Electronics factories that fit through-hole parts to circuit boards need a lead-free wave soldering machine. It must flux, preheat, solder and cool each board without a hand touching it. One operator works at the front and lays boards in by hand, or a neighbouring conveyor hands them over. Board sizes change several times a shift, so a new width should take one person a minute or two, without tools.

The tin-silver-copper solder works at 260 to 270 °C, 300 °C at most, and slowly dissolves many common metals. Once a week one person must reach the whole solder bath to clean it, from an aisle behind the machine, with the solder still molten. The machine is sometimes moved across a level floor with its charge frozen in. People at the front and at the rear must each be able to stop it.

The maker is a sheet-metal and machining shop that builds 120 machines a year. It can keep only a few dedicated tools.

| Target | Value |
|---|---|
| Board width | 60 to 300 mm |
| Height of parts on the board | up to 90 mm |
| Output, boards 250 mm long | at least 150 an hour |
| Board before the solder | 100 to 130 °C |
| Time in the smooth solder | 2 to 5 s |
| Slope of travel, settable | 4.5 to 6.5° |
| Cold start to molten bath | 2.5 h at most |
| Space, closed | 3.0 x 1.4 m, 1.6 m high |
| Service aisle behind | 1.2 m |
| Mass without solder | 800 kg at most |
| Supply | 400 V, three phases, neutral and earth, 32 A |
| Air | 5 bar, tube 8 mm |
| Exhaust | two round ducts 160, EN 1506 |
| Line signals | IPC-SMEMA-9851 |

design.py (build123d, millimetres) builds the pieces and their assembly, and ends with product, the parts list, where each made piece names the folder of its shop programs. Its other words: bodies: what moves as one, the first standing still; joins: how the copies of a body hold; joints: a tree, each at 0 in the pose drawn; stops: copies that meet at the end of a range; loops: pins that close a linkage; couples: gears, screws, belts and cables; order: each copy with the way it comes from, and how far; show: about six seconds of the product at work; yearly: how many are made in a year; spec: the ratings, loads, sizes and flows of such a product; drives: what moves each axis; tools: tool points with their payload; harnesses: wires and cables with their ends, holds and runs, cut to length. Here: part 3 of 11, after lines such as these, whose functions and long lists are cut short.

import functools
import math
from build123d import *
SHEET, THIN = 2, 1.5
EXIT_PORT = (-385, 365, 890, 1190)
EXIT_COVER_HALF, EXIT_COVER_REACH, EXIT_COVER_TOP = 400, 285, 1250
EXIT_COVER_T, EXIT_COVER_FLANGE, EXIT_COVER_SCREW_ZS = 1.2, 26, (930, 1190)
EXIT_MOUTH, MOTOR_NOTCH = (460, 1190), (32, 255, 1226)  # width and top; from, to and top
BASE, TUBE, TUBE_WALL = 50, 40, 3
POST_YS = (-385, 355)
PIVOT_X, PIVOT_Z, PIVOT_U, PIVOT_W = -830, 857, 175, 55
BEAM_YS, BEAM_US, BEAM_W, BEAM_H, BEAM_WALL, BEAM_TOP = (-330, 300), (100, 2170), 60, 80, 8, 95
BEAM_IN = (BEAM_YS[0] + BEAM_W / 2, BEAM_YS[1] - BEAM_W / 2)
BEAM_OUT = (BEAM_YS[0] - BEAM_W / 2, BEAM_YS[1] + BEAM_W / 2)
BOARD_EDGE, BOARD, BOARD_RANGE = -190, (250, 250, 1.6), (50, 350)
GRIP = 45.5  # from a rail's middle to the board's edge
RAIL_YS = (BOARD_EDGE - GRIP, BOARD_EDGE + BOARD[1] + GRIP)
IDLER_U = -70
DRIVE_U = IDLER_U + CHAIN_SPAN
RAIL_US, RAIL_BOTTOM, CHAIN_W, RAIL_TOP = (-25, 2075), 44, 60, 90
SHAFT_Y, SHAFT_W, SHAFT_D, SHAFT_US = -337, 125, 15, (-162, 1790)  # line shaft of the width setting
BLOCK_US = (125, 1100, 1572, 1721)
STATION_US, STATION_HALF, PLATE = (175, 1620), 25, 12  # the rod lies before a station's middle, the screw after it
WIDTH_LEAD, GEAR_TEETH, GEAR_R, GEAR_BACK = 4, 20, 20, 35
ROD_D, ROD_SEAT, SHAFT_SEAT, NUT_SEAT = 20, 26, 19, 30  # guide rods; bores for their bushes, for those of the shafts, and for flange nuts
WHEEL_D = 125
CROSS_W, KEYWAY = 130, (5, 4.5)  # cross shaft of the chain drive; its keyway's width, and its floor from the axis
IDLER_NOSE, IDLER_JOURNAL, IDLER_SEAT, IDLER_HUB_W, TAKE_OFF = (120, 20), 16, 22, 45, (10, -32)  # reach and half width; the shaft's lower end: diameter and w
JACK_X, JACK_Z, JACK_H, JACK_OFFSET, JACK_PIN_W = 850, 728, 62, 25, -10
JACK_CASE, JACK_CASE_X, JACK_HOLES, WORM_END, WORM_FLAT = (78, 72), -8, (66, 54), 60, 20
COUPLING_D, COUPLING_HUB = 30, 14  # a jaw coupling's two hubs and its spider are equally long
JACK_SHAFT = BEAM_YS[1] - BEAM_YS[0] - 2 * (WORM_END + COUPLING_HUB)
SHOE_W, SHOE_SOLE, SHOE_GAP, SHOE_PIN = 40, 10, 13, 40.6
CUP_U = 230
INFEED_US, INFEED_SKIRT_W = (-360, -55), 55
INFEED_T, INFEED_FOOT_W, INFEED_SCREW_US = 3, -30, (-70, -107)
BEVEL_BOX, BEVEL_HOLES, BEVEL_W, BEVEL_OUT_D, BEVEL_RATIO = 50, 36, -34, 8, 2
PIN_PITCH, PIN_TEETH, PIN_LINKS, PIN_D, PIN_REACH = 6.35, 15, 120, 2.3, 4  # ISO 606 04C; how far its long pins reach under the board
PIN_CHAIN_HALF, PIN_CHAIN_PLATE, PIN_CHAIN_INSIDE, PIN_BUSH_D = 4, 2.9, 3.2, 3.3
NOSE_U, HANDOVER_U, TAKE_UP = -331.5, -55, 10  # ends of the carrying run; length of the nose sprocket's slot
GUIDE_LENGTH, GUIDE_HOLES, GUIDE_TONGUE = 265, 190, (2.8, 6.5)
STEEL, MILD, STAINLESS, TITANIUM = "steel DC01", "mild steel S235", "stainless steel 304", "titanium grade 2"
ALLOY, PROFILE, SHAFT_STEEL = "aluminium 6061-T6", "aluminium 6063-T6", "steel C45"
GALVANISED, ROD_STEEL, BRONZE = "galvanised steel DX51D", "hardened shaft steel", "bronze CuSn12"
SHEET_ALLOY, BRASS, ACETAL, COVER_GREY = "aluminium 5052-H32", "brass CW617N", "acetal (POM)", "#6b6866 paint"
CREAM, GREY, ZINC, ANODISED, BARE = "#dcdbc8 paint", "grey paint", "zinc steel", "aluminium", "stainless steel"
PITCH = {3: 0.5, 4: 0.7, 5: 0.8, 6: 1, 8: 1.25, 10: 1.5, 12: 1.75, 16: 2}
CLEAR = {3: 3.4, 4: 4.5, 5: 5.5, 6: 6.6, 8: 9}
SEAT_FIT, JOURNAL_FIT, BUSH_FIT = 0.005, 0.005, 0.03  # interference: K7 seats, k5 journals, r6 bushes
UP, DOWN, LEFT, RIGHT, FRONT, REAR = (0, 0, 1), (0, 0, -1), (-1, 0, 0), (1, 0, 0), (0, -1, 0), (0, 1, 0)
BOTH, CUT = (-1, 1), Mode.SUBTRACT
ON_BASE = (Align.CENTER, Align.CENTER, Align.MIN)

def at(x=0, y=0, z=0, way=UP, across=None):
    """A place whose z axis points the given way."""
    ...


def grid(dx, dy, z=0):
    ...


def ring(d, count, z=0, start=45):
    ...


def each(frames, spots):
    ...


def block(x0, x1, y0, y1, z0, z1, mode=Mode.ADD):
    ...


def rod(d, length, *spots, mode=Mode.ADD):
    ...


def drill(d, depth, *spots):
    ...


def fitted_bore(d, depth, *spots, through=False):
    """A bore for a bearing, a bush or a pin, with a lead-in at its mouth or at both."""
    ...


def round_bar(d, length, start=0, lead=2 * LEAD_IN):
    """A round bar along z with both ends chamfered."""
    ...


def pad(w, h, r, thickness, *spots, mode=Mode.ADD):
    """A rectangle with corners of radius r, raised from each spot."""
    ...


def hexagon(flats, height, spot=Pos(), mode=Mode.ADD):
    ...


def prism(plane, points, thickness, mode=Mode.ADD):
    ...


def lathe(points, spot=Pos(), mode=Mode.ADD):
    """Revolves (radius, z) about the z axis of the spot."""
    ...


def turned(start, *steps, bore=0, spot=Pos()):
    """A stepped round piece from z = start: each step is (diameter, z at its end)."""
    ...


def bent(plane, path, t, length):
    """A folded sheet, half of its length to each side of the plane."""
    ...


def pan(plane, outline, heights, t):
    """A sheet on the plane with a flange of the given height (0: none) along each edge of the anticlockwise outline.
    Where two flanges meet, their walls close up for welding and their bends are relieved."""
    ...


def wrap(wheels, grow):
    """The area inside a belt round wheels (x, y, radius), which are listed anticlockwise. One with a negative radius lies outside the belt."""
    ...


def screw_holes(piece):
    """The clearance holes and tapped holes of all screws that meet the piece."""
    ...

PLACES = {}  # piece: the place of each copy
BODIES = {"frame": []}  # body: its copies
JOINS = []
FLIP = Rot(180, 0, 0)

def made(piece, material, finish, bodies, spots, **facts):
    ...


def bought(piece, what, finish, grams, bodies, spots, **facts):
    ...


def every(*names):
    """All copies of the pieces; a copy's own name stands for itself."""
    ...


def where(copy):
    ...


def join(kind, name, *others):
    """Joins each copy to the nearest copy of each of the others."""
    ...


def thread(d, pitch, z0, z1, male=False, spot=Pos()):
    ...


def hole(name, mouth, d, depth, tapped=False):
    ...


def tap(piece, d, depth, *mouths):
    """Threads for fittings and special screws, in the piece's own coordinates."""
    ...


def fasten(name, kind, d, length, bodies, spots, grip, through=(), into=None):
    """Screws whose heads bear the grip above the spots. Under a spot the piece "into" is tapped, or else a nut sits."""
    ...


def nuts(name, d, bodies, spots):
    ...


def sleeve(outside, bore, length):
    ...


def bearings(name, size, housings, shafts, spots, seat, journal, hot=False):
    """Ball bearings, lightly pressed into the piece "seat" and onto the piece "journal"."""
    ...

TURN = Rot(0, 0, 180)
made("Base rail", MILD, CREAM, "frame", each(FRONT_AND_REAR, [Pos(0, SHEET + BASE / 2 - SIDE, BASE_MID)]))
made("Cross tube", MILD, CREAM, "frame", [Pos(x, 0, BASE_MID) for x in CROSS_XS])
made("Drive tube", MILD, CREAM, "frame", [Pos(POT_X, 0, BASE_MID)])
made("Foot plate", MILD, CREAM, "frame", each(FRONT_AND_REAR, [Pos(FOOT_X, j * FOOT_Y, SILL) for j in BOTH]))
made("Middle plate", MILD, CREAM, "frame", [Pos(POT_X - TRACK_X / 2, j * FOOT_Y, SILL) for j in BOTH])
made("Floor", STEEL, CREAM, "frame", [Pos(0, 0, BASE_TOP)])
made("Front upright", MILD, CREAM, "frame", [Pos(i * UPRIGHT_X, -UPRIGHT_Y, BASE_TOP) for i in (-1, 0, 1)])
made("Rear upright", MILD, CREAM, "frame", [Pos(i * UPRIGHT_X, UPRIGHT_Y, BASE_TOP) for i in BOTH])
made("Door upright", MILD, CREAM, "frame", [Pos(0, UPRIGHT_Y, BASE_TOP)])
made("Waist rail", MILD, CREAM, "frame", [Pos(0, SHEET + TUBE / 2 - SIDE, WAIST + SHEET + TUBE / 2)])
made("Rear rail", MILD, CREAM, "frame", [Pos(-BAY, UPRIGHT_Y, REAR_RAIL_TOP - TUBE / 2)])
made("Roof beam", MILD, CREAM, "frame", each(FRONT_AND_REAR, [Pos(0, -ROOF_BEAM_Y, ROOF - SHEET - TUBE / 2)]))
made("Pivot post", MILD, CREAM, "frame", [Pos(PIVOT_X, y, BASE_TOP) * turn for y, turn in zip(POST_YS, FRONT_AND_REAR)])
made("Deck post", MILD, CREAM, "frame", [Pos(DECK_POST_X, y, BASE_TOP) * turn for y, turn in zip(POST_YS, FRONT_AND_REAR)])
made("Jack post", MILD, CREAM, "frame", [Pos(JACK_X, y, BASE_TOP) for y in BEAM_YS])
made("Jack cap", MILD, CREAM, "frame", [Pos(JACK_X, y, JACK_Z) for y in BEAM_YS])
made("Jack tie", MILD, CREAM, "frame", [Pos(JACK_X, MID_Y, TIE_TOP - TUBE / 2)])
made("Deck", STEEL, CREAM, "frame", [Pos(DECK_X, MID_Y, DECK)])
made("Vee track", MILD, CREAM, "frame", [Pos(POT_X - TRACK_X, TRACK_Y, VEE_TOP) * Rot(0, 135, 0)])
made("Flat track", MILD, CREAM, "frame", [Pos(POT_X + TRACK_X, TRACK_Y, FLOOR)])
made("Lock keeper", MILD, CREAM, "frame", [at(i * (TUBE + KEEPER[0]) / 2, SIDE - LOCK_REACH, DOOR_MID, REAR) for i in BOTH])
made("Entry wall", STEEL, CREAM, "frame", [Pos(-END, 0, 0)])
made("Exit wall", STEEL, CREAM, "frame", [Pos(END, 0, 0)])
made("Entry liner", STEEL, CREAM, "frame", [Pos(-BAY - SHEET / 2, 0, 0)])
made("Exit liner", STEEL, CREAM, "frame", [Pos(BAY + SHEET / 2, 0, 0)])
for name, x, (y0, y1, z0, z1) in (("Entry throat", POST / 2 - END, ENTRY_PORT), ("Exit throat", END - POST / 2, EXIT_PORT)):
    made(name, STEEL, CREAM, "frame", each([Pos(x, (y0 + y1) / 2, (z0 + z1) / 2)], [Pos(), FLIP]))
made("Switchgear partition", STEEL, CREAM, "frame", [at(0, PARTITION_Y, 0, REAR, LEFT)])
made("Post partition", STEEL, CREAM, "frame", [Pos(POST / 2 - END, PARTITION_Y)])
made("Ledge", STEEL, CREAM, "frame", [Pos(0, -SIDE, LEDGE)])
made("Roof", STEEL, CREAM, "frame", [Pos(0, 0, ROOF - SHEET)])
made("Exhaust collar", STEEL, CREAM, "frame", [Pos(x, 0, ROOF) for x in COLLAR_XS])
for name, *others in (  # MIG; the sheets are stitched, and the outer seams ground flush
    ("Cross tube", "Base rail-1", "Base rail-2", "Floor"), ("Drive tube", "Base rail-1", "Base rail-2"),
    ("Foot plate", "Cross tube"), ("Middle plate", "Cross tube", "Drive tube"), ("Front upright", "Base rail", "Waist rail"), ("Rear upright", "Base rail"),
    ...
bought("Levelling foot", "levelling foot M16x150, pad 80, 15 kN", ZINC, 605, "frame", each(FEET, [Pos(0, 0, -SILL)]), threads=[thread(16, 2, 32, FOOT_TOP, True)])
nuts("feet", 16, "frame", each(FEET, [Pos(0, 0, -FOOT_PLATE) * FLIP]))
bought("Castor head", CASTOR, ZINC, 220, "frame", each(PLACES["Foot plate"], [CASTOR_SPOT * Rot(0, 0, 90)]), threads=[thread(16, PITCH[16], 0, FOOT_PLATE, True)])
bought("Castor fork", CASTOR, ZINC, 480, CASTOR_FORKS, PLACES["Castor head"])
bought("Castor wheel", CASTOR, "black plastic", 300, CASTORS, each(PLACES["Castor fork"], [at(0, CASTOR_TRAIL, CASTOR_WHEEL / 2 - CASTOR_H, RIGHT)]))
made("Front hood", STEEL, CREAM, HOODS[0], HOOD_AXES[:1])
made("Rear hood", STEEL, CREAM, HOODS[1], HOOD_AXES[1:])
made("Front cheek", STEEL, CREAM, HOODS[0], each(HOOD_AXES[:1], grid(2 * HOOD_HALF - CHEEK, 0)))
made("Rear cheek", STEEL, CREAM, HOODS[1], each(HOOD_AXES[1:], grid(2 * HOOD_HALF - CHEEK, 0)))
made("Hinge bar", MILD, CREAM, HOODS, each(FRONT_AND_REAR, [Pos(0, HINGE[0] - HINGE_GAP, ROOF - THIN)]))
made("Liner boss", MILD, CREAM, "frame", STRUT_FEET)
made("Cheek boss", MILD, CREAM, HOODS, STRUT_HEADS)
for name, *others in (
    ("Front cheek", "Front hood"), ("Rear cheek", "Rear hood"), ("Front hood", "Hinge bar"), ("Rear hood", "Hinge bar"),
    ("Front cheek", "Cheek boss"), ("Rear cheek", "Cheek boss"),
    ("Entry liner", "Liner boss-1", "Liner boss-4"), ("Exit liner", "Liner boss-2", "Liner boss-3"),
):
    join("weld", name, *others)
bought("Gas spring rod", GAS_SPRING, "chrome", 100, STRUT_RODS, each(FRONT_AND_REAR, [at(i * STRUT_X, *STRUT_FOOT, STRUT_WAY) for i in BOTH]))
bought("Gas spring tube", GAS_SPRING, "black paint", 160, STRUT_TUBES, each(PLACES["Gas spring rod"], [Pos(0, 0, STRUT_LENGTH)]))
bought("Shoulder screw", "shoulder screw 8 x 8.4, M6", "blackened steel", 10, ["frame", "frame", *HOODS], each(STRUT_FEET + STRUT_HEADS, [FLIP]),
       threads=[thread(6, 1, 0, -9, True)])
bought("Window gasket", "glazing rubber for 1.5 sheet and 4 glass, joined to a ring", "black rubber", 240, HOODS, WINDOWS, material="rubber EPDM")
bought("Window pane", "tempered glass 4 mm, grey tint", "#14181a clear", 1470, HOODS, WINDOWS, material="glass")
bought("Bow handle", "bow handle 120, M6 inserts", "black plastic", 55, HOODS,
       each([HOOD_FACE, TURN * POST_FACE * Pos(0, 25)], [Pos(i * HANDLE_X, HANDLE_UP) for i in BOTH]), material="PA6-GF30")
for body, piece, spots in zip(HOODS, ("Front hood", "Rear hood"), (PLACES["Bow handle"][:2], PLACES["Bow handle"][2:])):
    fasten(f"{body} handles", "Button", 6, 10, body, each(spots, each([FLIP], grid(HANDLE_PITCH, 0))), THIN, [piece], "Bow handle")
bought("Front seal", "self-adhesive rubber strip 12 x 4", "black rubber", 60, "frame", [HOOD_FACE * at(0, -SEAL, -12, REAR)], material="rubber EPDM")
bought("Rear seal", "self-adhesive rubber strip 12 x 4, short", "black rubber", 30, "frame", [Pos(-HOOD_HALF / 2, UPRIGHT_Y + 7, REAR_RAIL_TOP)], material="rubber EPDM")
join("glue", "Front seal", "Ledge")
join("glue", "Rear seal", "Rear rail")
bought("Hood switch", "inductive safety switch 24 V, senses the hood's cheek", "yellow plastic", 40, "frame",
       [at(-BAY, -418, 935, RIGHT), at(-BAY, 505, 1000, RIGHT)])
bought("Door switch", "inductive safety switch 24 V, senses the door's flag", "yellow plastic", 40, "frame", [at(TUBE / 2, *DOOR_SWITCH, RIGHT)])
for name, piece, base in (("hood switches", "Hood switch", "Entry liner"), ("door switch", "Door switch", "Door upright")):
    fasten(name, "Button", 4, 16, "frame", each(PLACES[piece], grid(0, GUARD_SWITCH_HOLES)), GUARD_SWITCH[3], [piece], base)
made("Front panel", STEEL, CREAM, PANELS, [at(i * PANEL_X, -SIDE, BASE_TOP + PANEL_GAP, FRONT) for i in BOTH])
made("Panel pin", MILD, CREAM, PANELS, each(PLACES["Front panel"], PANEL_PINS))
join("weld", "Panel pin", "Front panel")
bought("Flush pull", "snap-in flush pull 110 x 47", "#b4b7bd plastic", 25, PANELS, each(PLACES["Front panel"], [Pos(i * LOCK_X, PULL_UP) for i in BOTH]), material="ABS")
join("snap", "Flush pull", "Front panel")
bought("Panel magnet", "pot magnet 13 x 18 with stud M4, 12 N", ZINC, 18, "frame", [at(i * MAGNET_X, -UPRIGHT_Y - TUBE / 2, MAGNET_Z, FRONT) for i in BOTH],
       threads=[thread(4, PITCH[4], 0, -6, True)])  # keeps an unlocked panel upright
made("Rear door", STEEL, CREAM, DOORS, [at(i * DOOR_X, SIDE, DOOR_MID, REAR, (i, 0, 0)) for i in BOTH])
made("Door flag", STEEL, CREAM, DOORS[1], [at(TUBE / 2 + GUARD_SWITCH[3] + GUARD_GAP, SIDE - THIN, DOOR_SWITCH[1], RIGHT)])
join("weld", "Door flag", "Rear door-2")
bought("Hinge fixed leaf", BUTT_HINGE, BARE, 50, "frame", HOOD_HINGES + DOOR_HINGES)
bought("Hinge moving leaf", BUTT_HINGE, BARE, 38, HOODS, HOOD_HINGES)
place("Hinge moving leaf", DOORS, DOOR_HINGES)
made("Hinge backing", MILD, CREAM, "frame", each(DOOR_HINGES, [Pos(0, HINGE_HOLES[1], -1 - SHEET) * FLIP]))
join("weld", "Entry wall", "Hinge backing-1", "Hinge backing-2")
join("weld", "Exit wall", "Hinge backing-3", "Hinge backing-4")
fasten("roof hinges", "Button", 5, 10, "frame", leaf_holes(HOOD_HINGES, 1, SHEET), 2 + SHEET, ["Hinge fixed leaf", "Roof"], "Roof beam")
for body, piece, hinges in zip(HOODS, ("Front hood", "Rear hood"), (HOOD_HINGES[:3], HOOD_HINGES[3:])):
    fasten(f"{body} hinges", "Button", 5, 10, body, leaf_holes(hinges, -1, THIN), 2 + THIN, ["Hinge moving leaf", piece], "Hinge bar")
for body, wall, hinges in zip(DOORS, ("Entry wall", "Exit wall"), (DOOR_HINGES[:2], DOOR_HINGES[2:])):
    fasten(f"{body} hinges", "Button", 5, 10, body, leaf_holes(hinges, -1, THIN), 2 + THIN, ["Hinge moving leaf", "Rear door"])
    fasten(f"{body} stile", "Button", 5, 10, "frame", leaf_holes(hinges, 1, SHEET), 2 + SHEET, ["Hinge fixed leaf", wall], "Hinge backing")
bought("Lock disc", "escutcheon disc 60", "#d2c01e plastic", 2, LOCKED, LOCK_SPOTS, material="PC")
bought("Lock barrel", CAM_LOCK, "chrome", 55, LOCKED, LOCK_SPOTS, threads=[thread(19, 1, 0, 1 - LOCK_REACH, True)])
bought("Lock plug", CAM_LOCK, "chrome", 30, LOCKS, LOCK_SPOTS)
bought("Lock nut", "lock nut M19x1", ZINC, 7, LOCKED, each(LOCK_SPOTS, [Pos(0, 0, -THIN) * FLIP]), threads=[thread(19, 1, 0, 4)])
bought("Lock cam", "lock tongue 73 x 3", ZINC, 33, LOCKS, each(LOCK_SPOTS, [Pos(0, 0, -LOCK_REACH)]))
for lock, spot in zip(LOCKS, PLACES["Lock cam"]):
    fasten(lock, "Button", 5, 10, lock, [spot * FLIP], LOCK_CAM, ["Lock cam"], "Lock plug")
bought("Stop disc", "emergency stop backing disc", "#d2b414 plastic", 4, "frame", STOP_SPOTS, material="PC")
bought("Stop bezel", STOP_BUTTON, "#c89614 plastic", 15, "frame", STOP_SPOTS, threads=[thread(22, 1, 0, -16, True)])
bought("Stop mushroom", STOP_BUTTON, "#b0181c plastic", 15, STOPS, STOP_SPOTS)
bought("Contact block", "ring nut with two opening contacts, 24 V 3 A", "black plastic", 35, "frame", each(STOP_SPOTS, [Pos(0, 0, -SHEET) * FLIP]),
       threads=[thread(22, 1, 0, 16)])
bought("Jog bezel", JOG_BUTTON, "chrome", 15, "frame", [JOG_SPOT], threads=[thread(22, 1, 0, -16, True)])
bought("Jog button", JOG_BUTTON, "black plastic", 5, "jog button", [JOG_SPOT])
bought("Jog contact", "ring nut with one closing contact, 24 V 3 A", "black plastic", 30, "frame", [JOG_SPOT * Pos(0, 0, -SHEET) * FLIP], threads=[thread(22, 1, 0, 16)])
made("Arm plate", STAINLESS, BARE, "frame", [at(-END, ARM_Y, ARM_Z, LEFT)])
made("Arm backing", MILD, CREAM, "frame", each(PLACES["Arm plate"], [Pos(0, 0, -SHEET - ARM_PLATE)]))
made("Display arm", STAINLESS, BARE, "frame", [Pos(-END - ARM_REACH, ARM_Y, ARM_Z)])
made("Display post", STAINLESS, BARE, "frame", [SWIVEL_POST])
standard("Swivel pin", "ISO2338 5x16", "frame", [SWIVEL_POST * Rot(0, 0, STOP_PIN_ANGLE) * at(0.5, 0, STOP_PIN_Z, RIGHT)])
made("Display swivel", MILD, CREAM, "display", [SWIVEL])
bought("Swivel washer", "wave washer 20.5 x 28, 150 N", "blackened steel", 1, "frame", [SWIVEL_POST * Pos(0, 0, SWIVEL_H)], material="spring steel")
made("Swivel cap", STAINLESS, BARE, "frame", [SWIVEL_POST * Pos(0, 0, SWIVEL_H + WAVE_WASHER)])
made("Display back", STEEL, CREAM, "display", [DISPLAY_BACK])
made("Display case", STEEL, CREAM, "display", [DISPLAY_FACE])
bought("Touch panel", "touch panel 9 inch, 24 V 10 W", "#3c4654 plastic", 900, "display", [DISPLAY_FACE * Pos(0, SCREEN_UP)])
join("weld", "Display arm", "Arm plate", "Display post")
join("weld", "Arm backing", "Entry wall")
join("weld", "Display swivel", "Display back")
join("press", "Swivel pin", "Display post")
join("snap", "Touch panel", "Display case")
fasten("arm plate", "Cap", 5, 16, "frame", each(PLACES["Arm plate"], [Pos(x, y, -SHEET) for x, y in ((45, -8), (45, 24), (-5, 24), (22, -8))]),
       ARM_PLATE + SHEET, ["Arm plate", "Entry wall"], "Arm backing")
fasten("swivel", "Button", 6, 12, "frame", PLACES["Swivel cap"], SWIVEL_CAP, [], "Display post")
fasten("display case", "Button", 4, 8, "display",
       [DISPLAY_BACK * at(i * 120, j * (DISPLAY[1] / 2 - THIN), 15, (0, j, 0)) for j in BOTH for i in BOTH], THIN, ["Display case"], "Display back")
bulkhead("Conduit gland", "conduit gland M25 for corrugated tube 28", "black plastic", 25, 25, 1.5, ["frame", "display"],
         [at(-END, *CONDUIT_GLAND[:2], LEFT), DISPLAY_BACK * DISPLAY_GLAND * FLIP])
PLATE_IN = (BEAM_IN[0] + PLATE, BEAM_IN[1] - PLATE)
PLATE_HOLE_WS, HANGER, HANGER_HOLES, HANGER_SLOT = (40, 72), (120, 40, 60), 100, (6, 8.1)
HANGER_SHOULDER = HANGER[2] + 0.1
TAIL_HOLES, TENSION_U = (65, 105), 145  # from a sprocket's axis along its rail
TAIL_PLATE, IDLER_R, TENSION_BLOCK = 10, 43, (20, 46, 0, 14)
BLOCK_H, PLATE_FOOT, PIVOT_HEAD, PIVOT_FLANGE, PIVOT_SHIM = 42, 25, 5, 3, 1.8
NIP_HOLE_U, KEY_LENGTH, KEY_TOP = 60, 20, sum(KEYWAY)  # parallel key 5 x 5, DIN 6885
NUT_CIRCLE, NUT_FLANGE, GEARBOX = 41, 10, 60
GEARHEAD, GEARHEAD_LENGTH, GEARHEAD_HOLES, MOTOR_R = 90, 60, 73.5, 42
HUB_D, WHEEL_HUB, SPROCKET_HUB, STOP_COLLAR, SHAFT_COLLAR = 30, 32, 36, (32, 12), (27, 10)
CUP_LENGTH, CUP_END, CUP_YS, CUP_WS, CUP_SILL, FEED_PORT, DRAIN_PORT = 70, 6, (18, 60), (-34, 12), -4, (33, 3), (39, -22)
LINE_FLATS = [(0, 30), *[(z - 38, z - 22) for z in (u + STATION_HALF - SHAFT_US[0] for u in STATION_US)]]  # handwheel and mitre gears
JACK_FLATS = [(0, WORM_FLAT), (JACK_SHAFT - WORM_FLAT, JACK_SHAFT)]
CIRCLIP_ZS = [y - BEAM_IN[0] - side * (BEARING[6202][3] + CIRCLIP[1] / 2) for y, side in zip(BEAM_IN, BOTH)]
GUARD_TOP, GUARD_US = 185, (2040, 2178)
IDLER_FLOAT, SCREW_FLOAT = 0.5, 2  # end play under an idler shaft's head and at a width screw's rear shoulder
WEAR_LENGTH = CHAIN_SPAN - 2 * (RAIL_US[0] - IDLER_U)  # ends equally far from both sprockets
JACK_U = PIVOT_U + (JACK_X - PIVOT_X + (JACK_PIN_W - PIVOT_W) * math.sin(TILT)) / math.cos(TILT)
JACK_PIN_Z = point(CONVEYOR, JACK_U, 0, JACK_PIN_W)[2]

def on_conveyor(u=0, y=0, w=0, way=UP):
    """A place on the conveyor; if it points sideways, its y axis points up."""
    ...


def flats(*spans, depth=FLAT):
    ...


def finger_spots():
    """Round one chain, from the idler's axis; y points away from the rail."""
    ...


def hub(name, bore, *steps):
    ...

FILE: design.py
def make_drive_guard():
    length = GUARD_US[1] - GUARD_US[0]
    with BuildPart() as guard:
        pan(Plane(FLIP), [(0, -BEAM_OUT[1] - PLATE), (length, -BEAM_OUT[1] - PLATE), (length, THIN - BEAM_OUT[0]), (0, THIN - BEAM_OUT[0])], [0, 60, 125, 0], THIN)
        screw_holes("Drive guard")
    return guard.part


def hanger(name, rod_bore, screw_bore):
    with BuildPart() as part:
        pad(*HANGER[:2], 0, HANGER[2])
        for u, d in ((-STATION_HALF, rod_bore), (STATION_HALF, screw_bore)):
            fitted_bore(d, HANGER[1], at(u, -HANGER[1] / 2, SHAFT_W - RAIL_TOP, REAR), through=True)
        with BuildSketch():
            with Locations(*grid(HANGER_HOLES, 0)):
                SlotCenterToCenter(*HANGER_SLOT)
        extrude(amount=HANGER[2], mode=CUT)
        screw_holes(name)
    return part.part


def make_fixed_hanger():
    return hanger("Fixed hanger", ROD_D, 22)


def make_moving_hanger():
    return hanger("Moving hanger", ROD_SEAT, NUT_SEAT)


def make_hanger_screw():
    """Its shoulder seats on the rail, which slides along the hanger's slots as it warms."""
    with BuildPart() as screw:
        turned(-10, (6, 0), (8, HANGER_SHOULDER), (13, HANGER_SHOULDER + 5.5))
        hexagon(4, 3, Pos(0, 0, HANGER_SHOULDER + 2.5), CUT)
    return screw.part


def make_guide_rod():
    with BuildPart() as bar:
        round_bar(ROD_D, PLATE_IN[1] - PLATE_IN[0])
        screw_holes("Guide rod")
    return bar.part


def make_guide_bush():
    return sleeve(ROD_SEAT + BUSH_FIT, ROD_D + 0.05, HANGER[1])


def make_flanged_bush():
    with BuildPart() as bush:
        turned(-PLATE, (SHAFT_SEAT + BUSH_FIT, 0), (25, 1.9), bore=SHAFT_D + 0.05)
    return bush.part


def make_width_screw():
    """The origin is on the line shaft's axis. The front bush locates it, between its shoulder and its gear; it floats in the rear bush."""
    with BuildPart() as spindle:
        turned(15, (SHAFT_D, PLATE_IN[0] - SHAFT_Y + 0.1), (20, PLATE_IN[1] - SHAFT_Y - SCREW_FLOAT), (SHAFT_D, BEAM_IN[1] - SHAFT_Y + 2))
        flats((15, GEAR_BACK))
    return spindle.part


def flange_nut(name):
    """Bronze nut Tr20x4; the flange stands on z = 0 and the body hangs under it."""
    with BuildPart() as nut:
        turned(-30, (NUT_SEAT - 0.05, 0), (50, NUT_FLANGE), bore=20.1)
        screw_holes(name)
    return nut.part


def make_width_nut():
    return flange_nut("Width nut")


def make_stop_collar():
    return hub("Stop collar", ROD_D, STOP_COLLAR)


def make_shaft_collar():
    return hub("Shaft collar", SHAFT_D, SHAFT_COLLAR)


def make_mitre_gear():
    """Module 2; the origin is the apex of the pitch cone."""
    heel = Plane((GEAR_R, 0, GEAR_R), x_dir=(1, 0, -1), z_dir=(1, 0, 1))
    flank, toe = [(-3.4, 1.85), (-1.2, 1.75), (0, 1.4), (1.8, 0.55)], 0.68
    outline = [heel.from_local_coords(p) for p in flank + [(h, -w) for h, w in flank[::-1]]]
    tooth = Solid.make_loft([Wire.make_polygon([p * k for p in outline]) for k in (0.99, toe + 0.01)], ruled=True)
    root = heel.from_local_coords((-2.4, 0))
    with BuildPart() as gear:
        lathe([(0, root.Z * toe), (root.X * toe, root.Z * toe), (root.X, root.Z), (HUB_D / 2, 25), (HUB_D / 2, GEAR_BACK), (0, GEAR_BACK)])
        with Locations(*ring(0, GEAR_TEETH, start=90 / GEAR_TEETH)):
            add(tooth)
        drill(SHAFT_D, GEAR_BACK)
        screw_holes("Mitre gear")
    return gear.part


def make_line_shaft():
    with BuildPart() as shaft:
        rod(SHAFT_D, SHAFT_US[1] - SHAFT_US[0])
        flats(*LINE_FLATS)
    return shaft.part


def make_shaft_block():
    with BuildPart() as pillow:
        block(-PLATE / 2, PLATE / 2, -22, 22, 0, BLOCK_H)
        fitted_bore(SHAFT_SEAT, PLATE, at(-PLATE / 2, 0, SHAFT_W - BEAM_TOP, RIGHT), through=True)
        screw_holes("Shaft block")
    return pillow.part


def make_handwheel():
    rim, dish = WHEEL_D / 2 - 6.5, 41
    with BuildPart() as wheel:
        turned(0, (HUB_D, 13), (32, WHEEL_HUB))
        with Locations((0, 0, dish)):
            Torus(rim, 6.5)
        for spoke in ring(0, 3, start=60):
            prism(Plane(spoke * Plane.XZ.offset(-5).location), [(10, 19), (rim, dish - 4), (rim, dish + 3), (10, 29)], 10)
        drill(SHAFT_D, WHEEL_HUB)
        screw_holes("Handwheel")
    return wheel.part


def make_jack_case():
    with BuildPart() as case:
        pad(*JACK_CASE, 4, JACK_H, Pos(JACK_CASE_X, 0))
        drill(18.1, JACK_H)
        drill(SHAFT_D + 0.1, JACK_CASE[1], at(-JACK_OFFSET, -JACK_CASE[1] / 2, JACK_H / 2, REAR))
        drill(33, 36.1, at(-JACK_OFFSET, -18.05, JACK_H / 2, REAR))
        screw_holes("Jack case")
    return case.part


def make_jack_worm():
    with BuildPart() as worm:
        turned(-WORM_END, (SHAFT_D, -18), (31, 18), (SHAFT_D, WORM_END))
        flats((-WORM_END, WORM_FLAT - WORM_END), (WORM_END - WORM_FLAT, WORM_END))
    return worm.part


def make_jack_spindle():
    """The origin is the eye."""
    with BuildPart() as spindle:
        turned(-275, (18, -20))
        prism(Plane.XZ.offset(-6), [(-6, -22), (6, -22), (11, -10), (11, 11, 9), (-11, 11, 9), (-11, -10)], 12)
        drill(10, 12, at(0, -6, 0, REAR))
    return spindle.part


def make_jack_shaft():
    with BuildPart() as shaft:
        round_bar(SHAFT_D, JACK_SHAFT)
        flats(*JACK_FLATS)
    return shaft.part


def make_jack_coupling():
    """Its spider takes up what the two welded posts leave the jacks out of line."""
    return hub("Jack coupling", SHAFT_D, (COUPLING_D, COUPLING_HUB), (COUPLING_D - 2, 2 * COUPLING_HUB), (COUPLING_D, 3 * COUPLING_HUB))


def make_jack_shoe():
    """The origin is the middle of the slot."""
    top = BEAM_TOP - BEAM_H - JACK_PIN_W
    with BuildPart() as shoe:
        half = [(42, top), (42, top - SHOE_SOLE), (20, top - SHOE_SOLE, 8), (20, -14, 8)]
        prism(Plane.XZ.offset(-SHOE_W / 2), half + [(-x, *rest) for x, *rest in half[::-1]], SHOE_W)
        block(-30, 30, -SHOE_GAP / 2, SHOE_GAP / 2, -14, top - SHOE_SOLE, CUT)
        with BuildSketch(Plane.XZ):
            SlotCenterToCenter(10, 10.1)
        extrude(amount=SHOE_W / 2, both=True, mode=CUT)
        screw_holes("Jack shoe")
    return shoe.part


def make_jack_pin():
    with BuildPart() as pin:
        turned(-32, (8, -SHOE_PIN / 2), (10, SHOE_PIN / 2), (16, 27))
        hexagon(5, 4, Pos(0, 0, 23), CUT)
    return pin.part


def make_brush_cup():
    """It hangs under a rail; y points to the returning fingers."""
    (near, far), (floor, brim) = CUP_YS, CUP_WS
    with BuildPart() as cup:
        bent(Plane.YZ, [(-12, RAIL_BOTTOM - THIN), (near, RAIL_BOTTOM - THIN), (near, floor), (far, floor), (far, brim)], THIN, CUP_LENGTH)
        screw_holes("Brush cup")
    return cup.part


def cup_end(name):
    """The fingers pass through its notch."""
    (near, far), (floor, brim) = CUP_YS, CUP_WS
    with BuildPart() as end:
        prism(Plane.YZ.offset(-CUP_END / 2), [(near, brim), (near, floor, 3), (far, floor, 3), (far, brim)], CUP_END)
        block(-CUP_END, CUP_END, GRIP - 4, GRIP + 5.5, CUP_SILL, brim, CUT)
        screw_holes(name)
    return end.part


def make_cup_end():
    return cup_end("Cup end")


def make_cup_drain_end():
    return cup_end("Cup drain end")


def make_finger_brush():
    with BuildPart() as brush:
        block(-28, 28, 30, 60 - THIN, -14, 8)
        block(-28, 28, GRIP - 1.4, GRIP + 3.1, -2.3, 8, CUT)
        screw_holes("Finger brush")
    return brush.part


def make_board():
    with BuildPart() as board:
        Box(*BOARD, align=ON_BASE)
        chamfer(board.edges().filter_by(Axis.X).group_by(Axis.Z)[0], 0.6)
        for x, y, w, d, h in ((-60, 50, 45, 40, 28), (70, -60, 60, 14, 12), (-70, -70, 52, 15, 5), (20, -10, 20, 30, 16)):
            pad(w, d, 0, h, Pos(x, y, BOARD[2]))
        rod(18, 26, *each([Pos(60, 60, BOARD[2])], grid(26, 26)))
    return board.part


FIXED, MOVING = RAILS = ["conveyor", "moving rail"]
DRIVEN, IDLERS = ["front sprocket", "rear sprocket"], ["front idler", "rear idler"]
WIDTH_SCREWS = ["entry width screw", "exit width screw"]
made("Front beam", PROFILE, ANODISED, FIXED, [on_conveyor(BEAM_US[0], BEAM_YS[0], BEAM_TOP)])
made("Rear beam", PROFILE, ANODISED, FIXED, [on_conveyor(BEAM_US[0], BEAM_YS[1], BEAM_TOP)])
BEAMS, OUTWARD, INWARD = ("Front beam", "Rear beam"), (FRONT, REAR), (REAR, FRONT)
made("Pivot bush", BRONZE, "bronze", FIXED, [on_conveyor(PIVOT_U, y, PIVOT_W, way) for y, way in zip(BEAM_OUT, OUTWARD)])
made("Pivot pin", SHAFT_STEEL, ZINC, "frame", [at(PIVOT_X, y + way[1] * TUBE / 2, PIVOT_Z, way, DOWN) for y, way in zip(POST_YS, OUTWARD)])

bought("Pivot shim", "shim rings DIN 988 20 x 28, packed to suit the welded posts", "steel", 4, "frame", each(PLACES["Pivot pin"], [Pos(0, 0, -TUBE) * FLIP]))
join("press", "Front beam", "Pivot bush")
join("press", "Rear beam", "Pivot bush")
fasten("pivot pins", "Cap", 5, 10, "frame", each(PLACES["Pivot pin"], [Pos(18, 0)]), PIVOT_HEAD, ["Pivot pin"], "Pivot post")


def against_beams(name, piece, us, half, faces):
    """Plates on the inner faces of both beams, with four screws each; faces gives the y and the way of each plate."""
    made(piece, ALLOY, ANODISED, FIXED, [on_conveyor(u, y, 0, way) for u in us for y, way in faces])
    for beam_name, y, way in zip(BEAMS, BEAM_IN, INWARD):
        spots = [on_conveyor(u + i * half, y, w, way) for u in us for i in BOTH for w in PLATE_HOLE_WS]
        fasten(f"{name}, {beam_name}", "Cap", 6, 20, FIXED, spots, PLATE, [piece], beam_name)


# Width setting
against_beams("stations", "Station plate", STATION_US, 45, [(PLATE_IN[0], FRONT), (BEAM_IN[1], FRONT)])
for piece, body, y in zip(("Fixed hanger", "Moving hanger"), RAILS, RAIL_YS):
    made(piece, ALLOY, ANODISED, body, [on_conveyor(u, y, RAIL_TOP) for u in STATION_US])
ROD_US, SCREW_US = ([u + i * STATION_HALF for u in STATION_US] for i in BOTH)
made("Guide rod", ROD_STEEL, "chrome", FIXED, [on_conveyor(u, PLATE_IN[0], SHAFT_W, REAR) for u in ROD_US])
bought("Guide bush", "graphite bronze bush 20 x 26 x 40", "bronze", 72, MOVING, [on_conveyor(u, RAIL_YS[1] - HANGER[1] / 2, SHAFT_W, REAR) for u in ROD_US])
WIDTH_SET = "lead screw Tr20x4 x 595, ends machined, with bronze flange nut"
bought("Width screw", WIDTH_SET, "steel", 1200, WIDTH_SCREWS, [on_conveyor(u, SHAFT_Y, SHAFT_W, REAR) for u in SCREW_US])
bought("Width nut", WIDTH_SET, "bronze", 240, MOVING, [on_conveyor(u, RAIL_YS[1] + HANGER[1] / 2, SHAFT_W, REAR) for u in SCREW_US])
WIDTH_RANGE = [width - BOARD[1] for width in BOARD_RANGE]
WHEEL_TURNS = [-360 * travel / WIDTH_LEAD for travel in WIDTH_RANGE]  # degrees of the handwheel to the narrowest and the widest board
bought("Stop collar", "set collar DIN 705, bore 20", ZINC, 45, FIXED,
       [on_conveyor(ROD_US[0], RAIL_YS[1] + travel + way[1] * HANGER[1] / 2, SHAFT_W, way) for travel, way in zip(WIDTH_RANGE, OUTWARD)])
made("Shaft block", ALLOY, ANODISED, FIXED, [on_conveyor(u, SHAFT_Y, BEAM_TOP) for u in BLOCK_US])
bought("Flanged bush", "sintered bronze flanged bush 15 x 19 x 14", "bronze", 14, FIXED,
       [on_conveyor(u, y, SHAFT_W, way) for u in SCREW_US for y, way in zip(BEAM_IN, OUTWARD)] + [on_conveyor(u - PLATE / 2, SHAFT_Y, SHAFT_W, LEFT) for u in BLOCK_US])
made("Line shaft", ROD_STEEL, "chrome", "line shaft", [on_conveyor(SHAFT_US[0], SHAFT_Y, SHAFT_W, RIGHT)])
bought("Shaft collar", "set collar DIN 705, bore 15", ZINC, 28, "line shaft",
       [on_conveyor(BLOCK_US[0] - PLATE / 2 - 2, SHAFT_Y, SHAFT_W, LEFT), on_conveyor(BLOCK_US[0] + PLATE / 2 + 0.1, SHAFT_Y, SHAFT_W, RIGHT)])
bought("Mitre gear", "mitre gear, module 2, 20 teeth, bore 15", "blackened steel", 90, ["line shaft", "line shaft", *WIDTH_SCREWS],
       [on_conveyor(u, SHAFT_Y, SHAFT_W, way) for way in (LEFT, REAR) for u in SCREW_US], material=SHAFT_STEEL)
JACK_AXIS = at(JACK_X - JACK_OFFSET, BEAM_YS[0], JACK_Z + JACK_H / 2, FRONT)
bought("Handwheel", "three-spoke handwheel 125, bore 15", "#77797a paint", 420, ["line shaft", "jack shaft"],
       [on_conveyor(SHAFT_US[0] + WHEEL_HUB, SHAFT_Y, SHAFT_W, LEFT), JACK_AXIS * Pos(0, 0, WORM_END - WORM_FLAT)], material="cast iron")
join("press", "Guide bush", "Moving hanger")
join("press", "Station plate", "Flanged bush")
join("press", "Shaft block", "Flanged bush")
fasten("shaft blocks", "Cap", 5, 50, FIXED, each(PLACES["Shaft block"], grid(0, 27)), BLOCK_H, ["Shaft block"], "Front beam")
for k, (u, nut) in enumerate(zip(ROD_US, PLACES["Width nut"]), 1):
    fasten(f"guide rod {k}", "Cap", 8, 25, FIXED, [on_conveyor(u, y, SHAFT_W, way) for y, way in zip(PLATE_IN, OUTWARD)], PLATE, ["Station plate"], "Guide rod")
    fasten(f"width nut {k}", "Cap", 5, 20, MOVING, each([nut], ring(NUT_CIRCLE, 2)), NUT_FLANGE, ["Width nut"], "Moving hanger")
    fasten(f"rod clamp {k}", "Set", 6, 16, FIXED, [on_conveyor(u, RAIL_YS[0], RAIL_TOP + HANGER[2])], 1, [], "Fixed hanger")

# Rails and chains
made("Finger rail", PROFILE, ANODISED, RAILS, [on_conveyor(RAIL_US[0], y) for y in RAIL_YS])  # hard anodised
made("Wear strip", BRASS, "brass", RAILS, each(PLACES["Finger rail"], [Pos(), Pos(WEAR_LENGTH, 0) * TURN]))
IDLER_TOPS, DRIVE_TOPS = ([on_conveyor(u, y, RAIL_TOP) for y in RAIL_YS] for u in (IDLER_U, DRIVE_U))
TO_CHAIN = [Pos(0, 0, CHAIN_W - RAIL_TOP)]
made("Idler plate", ALLOY, ANODISED, RAILS, IDLER_TOPS)
CHAIN_TURNS = [spot for idler, drive in zip(IDLER_TOPS, DRIVE_TOPS) for spot in (idler, drive * TURN)]
made("Idler guard", STAINLESS, BARE, RAILS, CHAIN_TURNS)
made("Nip guard", STAINLESS, BARE, RAILS, each(CHAIN_TURNS, [Pos(0, 0, RAIL_BOTTOM - RAIL_TOP)]))
made("Tension block", ALLOY, ANODISED, RAILS, each(IDLER_TOPS, [Pos(TENSION_U, 0)]))
made("Gearbox plate", ALLOY, ANODISED, RAILS, each(DRIVE_TOPS, [TURN]))
IDLER_AXES = [on_conveyor(IDLER_U, y) for y in RAIL_YS]
made("Idler bush", BRONZE, "bronze", RAILS, IDLER_AXES)
made("Idler shaft", STAINLESS, BARE, IDLERS, IDLER_AXES)
bought("Idler sprocket", "sprocket 06B, 20 teeth, bore 15, short hub", "steel", 160, IDLERS, each(IDLER_TOPS, TO_CHAIN), material=SHAFT_STEEL)
join("press", "Idler bush", "Idler plate")
MITRE_BOX = "mitre gearbox 1:1, hollow keyed input 15, 25 Nm"
bought("Mitre gearbox", MITRE_BOX, "aluminium", 520, RAILS, each(DRIVE_TOPS, [Pos(0, 0, TAIL_PLATE)]))
bought("Gearbox sleeve", MITRE_BOX, "steel", 180, ["cross shaft", "rear sleeve"], [on_conveyor(DRIVE_U, y, CROSS_W, way) for y, way in zip(RAIL_YS, OUTWARD)])
bought("Gearbox output", MITRE_BOX, "steel", 110, DRIVEN, each(DRIVE_TOPS, TO_CHAIN))
bought("Sprocket", "sprocket 06B, 20 teeth, bore 15", "steel", 220, DRIVEN, each(DRIVE_TOPS, TO_CHAIN), material=SHAFT_STEEL)
bought("Finger chain", "stainless roller chain 06B, 480 links, with a wide bent attachment on one side at every sixth pitch", BARE, 2100, RAILS, each(IDLER_TOPS, TO_CHAIN),
       material=STAINLESS)
for first, piece in enumerate(("Finger", "Vee finger")):  # spring clips; the two forms alternate
    made(piece, TITANIUM, "titanium", RAILS, each(IDLER_AXES, finger_spots()[first::2]), flexible=True)
FINGERS = [[copy for copy in every("Finger", "Vee finger") if copy in BODIES[body]] for body in RAILS]
JOINS += [[finger, f"Finger chain-{k}", "snap"] for k, row in enumerate(FINGERS, 1) for finger in row]
CUPS = [on_conveyor(CUP_U, y) * turn for y, turn in zip(RAIL_YS, (TURN, Pos()))]
made("Brush cup", STAINLESS, BARE, RAILS, CUPS)
for piece, uphill, d, spot in (("Cup end", 1, 5, FEED_PORT), ("Cup drain end", -1, 12, DRAIN_PORT)):
    made(piece, STAINLESS, BARE, RAILS, [cup * Pos(i * uphill * (CUP_LENGTH + CUP_END) / 2, 0) for cup, i in zip(CUPS, BOTH)])
    tap(piece, d, CUP_END, at(-CUP_END / 2, *spot, RIGHT))
    join("weld", piece, "Brush cup")
bought("Finger brush", "twin strip brush 56 long", "black plastic", 20, RAILS, CUPS, material="PP")
bought("Hanger screw", "shoulder screw 8 x 60, M6", "blackened steel", 30, RAILS, each([where("Fixed hanger-1"), where("Moving hanger-1")], grid(HANGER_HOLES, 0)),
       threads=[thread(6, PITCH[6], 0, -10, True)])
for spot in PLACES["Hanger screw"]:
    hole("Finger rail", spot * FLIP, 6, 12, True)
for body, idler, drive, cup, piece in zip(RAILS, IDLER_TOPS, DRIVE_TOPS, CUPS, ("Fixed hanger", "Moving hanger")):
    fasten(f"{body} hangers", "Cap", 8, 70, body, each(PLACES[piece][1:], grid(HANGER_HOLES, 0)), HANGER[2], [], "Finger rail")
    fasten(f"{body} idler plate", "Cap", 6, 20, body, [idler * Pos(u, 0) for u in TAIL_HOLES], TAIL_PLATE, [], "Finger rail")
    for turn, plate in ((idler, "Idler plate"), (drive * TURN, "Gearbox plate")):
        fasten(f"{body} guard, {plate}", "Button", 4, 8, body, [turn * at(10, j * IDLER_R, TAIL_PLATE / 2, (0, j, 0)) for j in BOTH], THIN, ["Idler guard"], plate)
    fasten(f"{body} nip guards", "Button", 5, 10, body, each([idler, drive * TURN], [Pos(NIP_HOLE_U, 0, RAIL_BOTTOM - RAIL_TOP) * FLIP]), SHEET, ["Nip guard"], "Finger rail")
    fasten(f"{body} tension block", "Cap", 5, 25, body, each([idler * Pos(TENSION_U, 0)], grid(0, 26)), TENSION_BLOCK[3], ["Tension block"], "Finger rail")
    fasten(f"{body} tensioner", "Set", 6, 40, body, [idler * at(TENSION_U + 10, 0, 6, RIGHT)], 5, [], "Tension block")
    fasten(f"{body} gearbox plate", "Cap", 6, 20, body, [drive * Pos(-u, 0) for u in TAIL_HOLES], TAIL_PLATE, ["Gearbox plate"], "Finger rail")
    fasten(f"{body} gearbox", "Cap", 5, 20, body, each([drive * Pos(0, 0, TAIL_PLATE) * FLIP], grid(48, 48)), TAIL_PLATE, ["Gearbox plate"], "Mitre gearbox")
    fasten(f"{body} cup", "Button", 5, 10, body, each([cup * Pos(0, 0, RAIL_BOTTOM) * FLIP], grid(44, 0)), THIN, ["Brush cup"], "Finger rail")
    fasten(f"{body} brush", "Button", 4, 8, body, [cup * at(i * 18, 60 - THIN, 2, REAR) for i in BOTH], THIN, ["Brush cup"], "Finger brush")

# Chain drive
against_beams("bearing plates", "Bearing plate", [DRIVE_U], 28, list(zip(BEAM_IN, INWARD)))
made("Cross shaft", SHAFT_STEEL, "chrome", "cross shaft", [on_conveyor(DRIVE_U, BEAM_IN[0], CROSS_W, REAR)])
bearings("cross shaft", 6202, FIXED, "cross shaft", each(PLACES["Bearing plate"], [Pos(0, CROSS_W)]), "Bearing plate", "Cross shaft")
bought("Circlip", "circlip DIN 471 15 x 1", "blackened steel", 1, "cross shaft", each(PLACES["Cross shaft"], [Pos(0, 0, z) for z in CIRCLIP_ZS]),
       material="spring steel", flexible=True)
join("snap", "Circlip", "Cross shaft")
bought("Slip clutch", "friction torque limiter coupling 15/15 with keyways, set to 15 Nm", "blackened steel", 420, "cross shaft", [on_conveyor(DRIVE_U, BEAM_IN[1] + 8, CROSS_W, REAR)])
bought("Clutch key", "parallel key DIN 6885 B 5 x 5 x 20", "steel", 4, "cross shaft", PLACES["Slip clutch"], material=SHAFT_STEEL)
made("Motor plate", ALLOY, ANODISED, FIXED, [on_conveyor(DRIVE_U, BEAM_OUT[1] + PLATE, 0, FRONT)])
made("Drive guard", STAINLESS, BARE, FIXED, [on_conveyor(GUARD_US[0], 0, GUARD_TOP)])


def geared(name, what, grams, on, turns, spot, plate):
    """A gearmotor, with four long screws through its gearhead into the plate."""
    bought(name, what, GREY, grams - 70, on, [spot])
    bought(f"{name} shaft", what, "steel", 70, turns, [spot])
    fasten(name, "Cap", 6, 70, on, each([spot * FLIP], grid(GEARHEAD_HOLES, GEARHEAD_HOLES)), GEARHEAD_LENGTH, [name], plate)


geared("Conveyor motor", "geared motor 230 V three-phase 90 W, 1:120, 20 Nm", 4700, FIXED, "cross shaft", on_conveyor(DRIVE_U, BEAM_OUT[1] + PLATE, CROSS_W, FRONT), "Motor plate")
fasten("motor plate", "Cap", 6, 20, FIXED, [on_conveyor(DRIVE_U + i * 36, BEAM_OUT[1], w, REAR) for i in BOTH for w in PLATE_HOLE_WS], PLATE, ["Motor plate"], "Rear beam")
fasten("drive guard front", "Button", 5, 10, FIXED, [on_conveyor(DRIVE_U + u, BEAM_OUT[0], 72, FRONT) for u in (-60, 30)], THIN, ["Drive guard"], "Front beam")
fasten("drive guard top", "Button", 5, 10, FIXED, each([on_conveyor(DRIVE_U, BEAM_OUT[1] + PLATE / 2, GUARD_TOP - THIN)], grid(40, 0)), THIN, ["Drive guard"], "Motor plate")

# Incline
JACK = "worm gearbox screw jack 5 kN with lead screw Tr18x4, 1 mm a turn"
bought("Jack case", JACK, GREY, 1100, "frame", PLACES["Jack cap"])
bought("Jack worm", JACK, "steel", 320, "jack shaft", [Pos(0, y - BEAM_YS[0]) * JACK_AXIS for y in BEAM_YS])
bought("Jack spindle", JACK, "steel", 500, "jack spindles", [Pos(JACK_X, y, JACK_PIN_Z) for y in BEAM_YS])
made("Jack shaft", SHAFT_STEEL, ZINC, "jack shaft", [where("Jack worm-2") * Pos(0, 0, WORM_END + COUPLING_HUB)])
bought("Jack coupling", "jaw coupling 15/15, 30 x 42, 7 Nm", "aluminium", 55, "jack shaft",
       each(PLACES["Jack shaft"], [Pos(0, 0, JACK_SHAFT - COUPLING_HUB), Pos(0, 0, -2 * COUPLING_HUB)]))
made("Jack shoe", MILD, ZINC, FIXED, [on_conveyor(JACK_U, y, JACK_PIN_W) for y in BEAM_YS])
bought("Jack pin", "shoulder screw 10 x 40, M8", "blackened steel", 40, "jack spindles", [at(JACK_X, y, JACK_PIN_Z, way) for y, way in zip(BEAM_YS, OUTWARD)],
       threads=[thread(8, PITCH[8], -SHOE_PIN / 2, -32, True)])
fasten("jacks", "Cap", 6, 70, "frame", each(PLACES["Jack case"], each([Pos(JACK_CASE_X, 0)], grid(*JACK_HOLES))), JACK_H, ["Jack case"], "Jack cap")
nuts("jack pins", 8, "jack spindles", each(PLACES["Jack pin"], [Pos(0, 0, -SHOE_PIN / 2) * FLIP]))
for beam_name, y in zip(BEAMS, BEAM_YS):
    fasten(f"shoe, {beam_name}", "Cap", 6, 20, FIXED, each([on_conveyor(JACK_U, y, BEAM_TOP - BEAM_H, DOWN)], [Pos(i * 34, i * 13) for i in BOTH]), SHOE_SOLE, ["Jack shoe"], beam_name)

BOARD_START = 100
bought("Board", "circuit board 250 x 250 with through-hole parts", "#1f6b3a plastic", 400, "board", [on_conveyor(BOARD_START, BOARD_EDGE + BOARD[1] / 2)], prop=True)


# ---------------------------------------------------------------- pin-chain infeed and exit cover

# Each idler turns a pin chain through a bevel gearbox: 2 x 15 teeth x 6.35 a turn, as much as the fingers' 20 x 9.525.
PIN_R = PIN_PITCH / 2 / math.sin(math.pi / PIN_TEETH)
NOSE_W, PIN_CHAIN_Y, WEB_Y = -PIN_D / 2 - PIN_R, GRIP - 0.5 - PIN_CHAIN_HALF, BEVEL_BOX / 2 + INFEED_T
PIN_WHEELS = [(0, BEVEL_W, PIN_R), (HANDOVER_U, NOSE_W, PIN_R), (NOSE_U, NOSE_W, PIN_R)]
GUIDE_R, GUIDE_T = PIN_R - PIN_BUSH_D / 2, PIN_CHAIN_Y + GUIDE_TONGUE[0] / 2 - WEB_Y
EXIT_COVER_H = EXIT_COVER_TOP - EXIT_COVER_T - EXIT_PORT[2]


def infeed_rail():
    """A channel in line with the finger rail. Its web hangs down beside the board, and reaches under the fingers to hold the gearbox."""
    (start, end), half = INFEED_US, BEVEL_BOX / 2 + 1
    outline = [(start, RAIL_TOP), (start, INFEED_FOOT_W, 10), (-90, INFEED_FOOT_W, 20), (-half, BEVEL_W - half, 10), (half, BEVEL_W - half, 4),
               (half, BEVEL_W + half, 4), (end, BEVEL_W + half, 6), (end, RAIL_TOP)]
    with BuildPart() as rail:
        bent(Plane.YZ, [(WEB_Y, BEVEL_W - half), (WEB_Y, RAIL_TOP, 4), (-IDLER_NOSE[1], RAIL_TOP, 4), (-IDLER_NOSE[1], INFEED_SKIRT_W)], INFEED_T, -2 * start)
        prism(Plane.XZ.offset(-WEB_Y), outline, 2 * WEB_Y, Mode.INTERSECT)
        with BuildSketch(Plane.XZ):
            with Locations((NOSE_U, NOSE_W)):
                SlotCenterToCenter(TAKE_UP, CLEAR[5])
            with Locations((0, BEVEL_W)):
                Circle(BEVEL_OUT_D / 2 + 2)
        extrude(amount=-WEB_Y, mode=CUT)
    return rail.part


def make_front_infeed_rail():
    with BuildPart() as rail:
        add(infeed_rail())
        screw_holes("Front infeed rail")
    return rail.part


def make_rear_infeed_rail():
    with BuildPart() as rail:
        mirror(infeed_rail(), Plane.XZ)
        screw_holes("Rear infeed rail")
    return rail.part


def make_bevel_gearbox():
    """The origin is its middle; the output points along y."""
    with BuildPart() as case:
        pad(BEVEL_BOX, BEVEL_BOX, 3, BEVEL_BOX, Pos(0, 0, -BEVEL_BOX / 2))
        drill(18.1, BEVEL_BOX, Pos(0, 0, -BEVEL_BOX / 2))
        drill(BEVEL_OUT_D + 2.1, BEVEL_BOX / 2, at(way=REAR))
        Box(29, 29, 29, mode=CUT)
        screw_holes("Bevel gearbox")
    return case.part


def make_bevel_sleeve():
    half = BEVEL_BOX / 2
    with BuildPart() as hollow:
        turned(-half - 2, (22, -half - 0.05), (18, half + 0.05), (22, half + 2))
        lathe([(0, 5), (9.7, 5), (13.7, 7), (13.7, 9), (0, 9)])  # the gear without its teeth
        drill(TAKE_OFF[0], 2 * BEVEL_BOX, Pos(0, 0, -BEVEL_BOX))
        block(-4, 4, TAKE_OFF[0] / 2 - 0.95, TAKE_OFF[0] / 2 + 1, -half, half)
    return hollow.part


def make_bevel_output():
    """Its sprocket is pressed over the flat, up to the shoulder."""
    end = PIN_CHAIN_Y + GUIDE_TONGUE[0] / 2
    with BuildPart() as shaft:
        lathe([(0, 10), (4.9, 10), (6.9, 14), (6.9, 14.4), (0, 14.4)])  # the pinion without its teeth
        turned(14, (BEVEL_OUT_D + 2, WEB_Y + 2), (BEVEL_OUT_D + 0.02, end))
        flats((WEB_Y + 2, end), depth=BEVEL_OUT_D / 2 - 1)
    return shaft.part


def pin_teeth():
    with BuildSketch() as wheel:
        Circle(PIN_R + 1.85)
        with PolarLocations(PIN_R + 0.5, PIN_TEETH):
            Circle(PIN_BUSH_D / 2 + 0.5, mode=CUT)
    extrude(wheel.sketch, GUIDE_TONGUE[0] / 2, both=True)


def make_infeed_sprocket():
    with BuildSketch() as bore:
        Circle(BEVEL_OUT_D / 2)
        with Locations((0, BEVEL_OUT_D / 2)):
            Rectangle(BEVEL_OUT_D, 2, mode=CUT)
    with BuildPart() as sprocket:
        pin_teeth()
        turned(WEB_Y + 2 - PIN_CHAIN_Y, (20, 0))
        extrude(bore.sketch, PIN_CHAIN_Y - WEB_Y, both=True, mode=CUT)
    return sprocket.part


def make_nose_sprocket():
    with BuildPart() as sprocket:
        pin_teeth()
        turned(-2.5, (20, 2.5))
        drill(8.1, 5, Pos(0, 0, -2.5))
    return sprocket.part


def make_nose_stud():
    with BuildPart() as stud:
        turned(WEB_Y - PIN_CHAIN_Y, (14, -2.6), (8, 2.6), (12, PIN_CHAIN_HALF))
        screw_holes("Nose stud")
    return stud.part


def make_front_pin_chain():
    """The board lies on its long pins, between the side plates of the two chains. Past the guide's end it dips under the fingers.
    The links are drawn as a band with a groove for the teeth and the guide"""
    plane = Plane.XZ.offset(-PIN_CHAIN_Y)
    track = (plane * wrap(PIN_WHEELS, 0)).face().outer_wire()
    pins = [at(*track.position_at(link / PIN_LINKS), REAR) * Pos(0, 0, PIN_CHAIN_HALF) for link in range(0, PIN_LINKS, 2)]
    with BuildPart() as loop:
        extrude(plane * wrap(PIN_WHEELS, PIN_CHAIN_PLATE), PIN_CHAIN_HALF, both=True)
        extrude(plane * wrap(PIN_WHEELS, -PIN_CHAIN_PLATE), PIN_CHAIN_HALF, both=True, mode=CUT)
        extrude(plane * wrap(PIN_WHEELS, 1.9), PIN_CHAIN_INSIDE / 2, both=True, mode=CUT)
        block(NOSE_U + PIN_R, HANDOVER_U - 1, PIN_CHAIN_Y - 2, PIN_CHAIN_Y + 2, NOSE_W + GUIDE_R, 1)  # the bushes that ride on the guide
        rod(PIN_D, GRIP + PIN_REACH - PIN_CHAIN_Y - PIN_CHAIN_HALF, *pins)
    return loop.part


def make_rear_pin_chain():
    with BuildPart() as loop:
        mirror(make_front_pin_chain(), Plane.XZ)
    return loop.part


def make_pin_chain_guide():
    """Its tongue carries the chain by the bushes, and its body fills the loop between the sprockets. Both ends are alike, so it fits either rail."""
    half, (tongue, height) = GUIDE_LENGTH / 2, GUIDE_TONGUE
    with BuildPart() as guide:
        prism(Plane.XY, [(-half, -9, 3), (half, -9, 3), (half, GUIDE_R, GUIDE_R), (-half, GUIDE_R, GUIDE_R)], GUIDE_T)
        block(-half, half, GUIDE_R - height, GUIDE_R, 0, GUIDE_T - tongue, CUT)
        screw_holes("Pin chain guide")
    return guide.part


def make_exit_cover():
    """Wraps the conveyor's drive head; the origin is on the wall, at its lower edge. The next conveyor reaches into its mouth, and the motor stands out at the rear."""
    half, reach, t, height = EXIT_COVER_HALF, EXIT_COVER_REACH, EXIT_COVER_T, EXIT_COVER_H
    (mouth, lintel), (near, far, top), edge = EXIT_MOUTH, MOTOR_NOTCH, half + EXIT_COVER_FLANGE
    with BuildPart() as cover:
        bent(Plane((0, 0, height / 2), x_dir=FRONT, z_dir=UP), hat(half, reach, EXIT_COVER_FLANGE, t), t, height)
        pad(mouth, 2 * (lintel - EXIT_PORT[2]), 20, t, at(reach - t, 0, 0, RIGHT), mode=CUT)
        pad(far - near, 2 * (top - EXIT_PORT[2]), 10, t, at((near + far) / 2, half - t, 0, REAR), mode=CUT)
        for j in BOTH:  # the flanges keep inside the slope of the post
            prism(Plane.YZ, [(j * (half + 8), height), (j * edge, height), (j * edge, height - 30)], t, CUT)
        screw_holes("Exit cover")
    return cover.part


def make_exit_cover_top():
    half, reach, t = EXIT_COVER_HALF, EXIT_COVER_REACH, EXIT_COVER_T
    with BuildPart() as top:
        prism(Plane.XY, [(0, -half), (reach, -half, 2 * t), (reach, half, 2 * t), (0, half)], t)
    return top.part

def on_infeeds(u, y, w, ways=INWARD):
    """Like places on the front and the rear infeed, which point to the board unless other ways are given."""
    return [on_conveyor(IDLER_U + u, middle + inward[1] * y, w, way) for middle, inward, way in zip(RAIL_YS, INWARD, ways)]


INFEED_RAILS, PIN_CHAINS = ("Front infeed rail", "Rear infeed rail"), ("Front pin chain", "Rear pin chain")
INFEED_DRIVES, NOSES = ["front infeed drive", "rear infeed drive"], ["front infeed nose", "rear infeed nose"]
BEVEL_UNIT, NOSE_UNIT = "bevel gearbox 1:2, hollow input 10 with a flat, output 8, 8 Nm", "idler sprocket 04C, 15 teeth, on a ball bearing and stud"
bought("Bevel gearbox", BEVEL_UNIT, "aluminium", 250, RAILS, [axis * Pos(0, 0, BEVEL_W) * turn for axis, turn in zip(IDLER_AXES, (Pos(), TURN))])
bought("Bevel sleeve", BEVEL_UNIT, "steel", 85, IDLERS, each(IDLER_AXES, [Pos(0, 0, BEVEL_W)]))
bought("Bevel output", BEVEL_UNIT, "steel", 20, INFEED_DRIVES, on_infeeds(0, 0, BEVEL_W))
bought("Infeed sprocket", "sprocket 04C, 15 teeth, bore 8 with a flat", "steel", 35, INFEED_DRIVES, on_infeeds(0, PIN_CHAIN_Y, BEVEL_W), material=SHAFT_STEEL)
join("press", "Infeed sprocket", "Bevel output")
bought("Nose stud", NOSE_UNIT, ZINC, 15, RAILS, on_infeeds(NOSE_U, PIN_CHAIN_Y, NOSE_W))
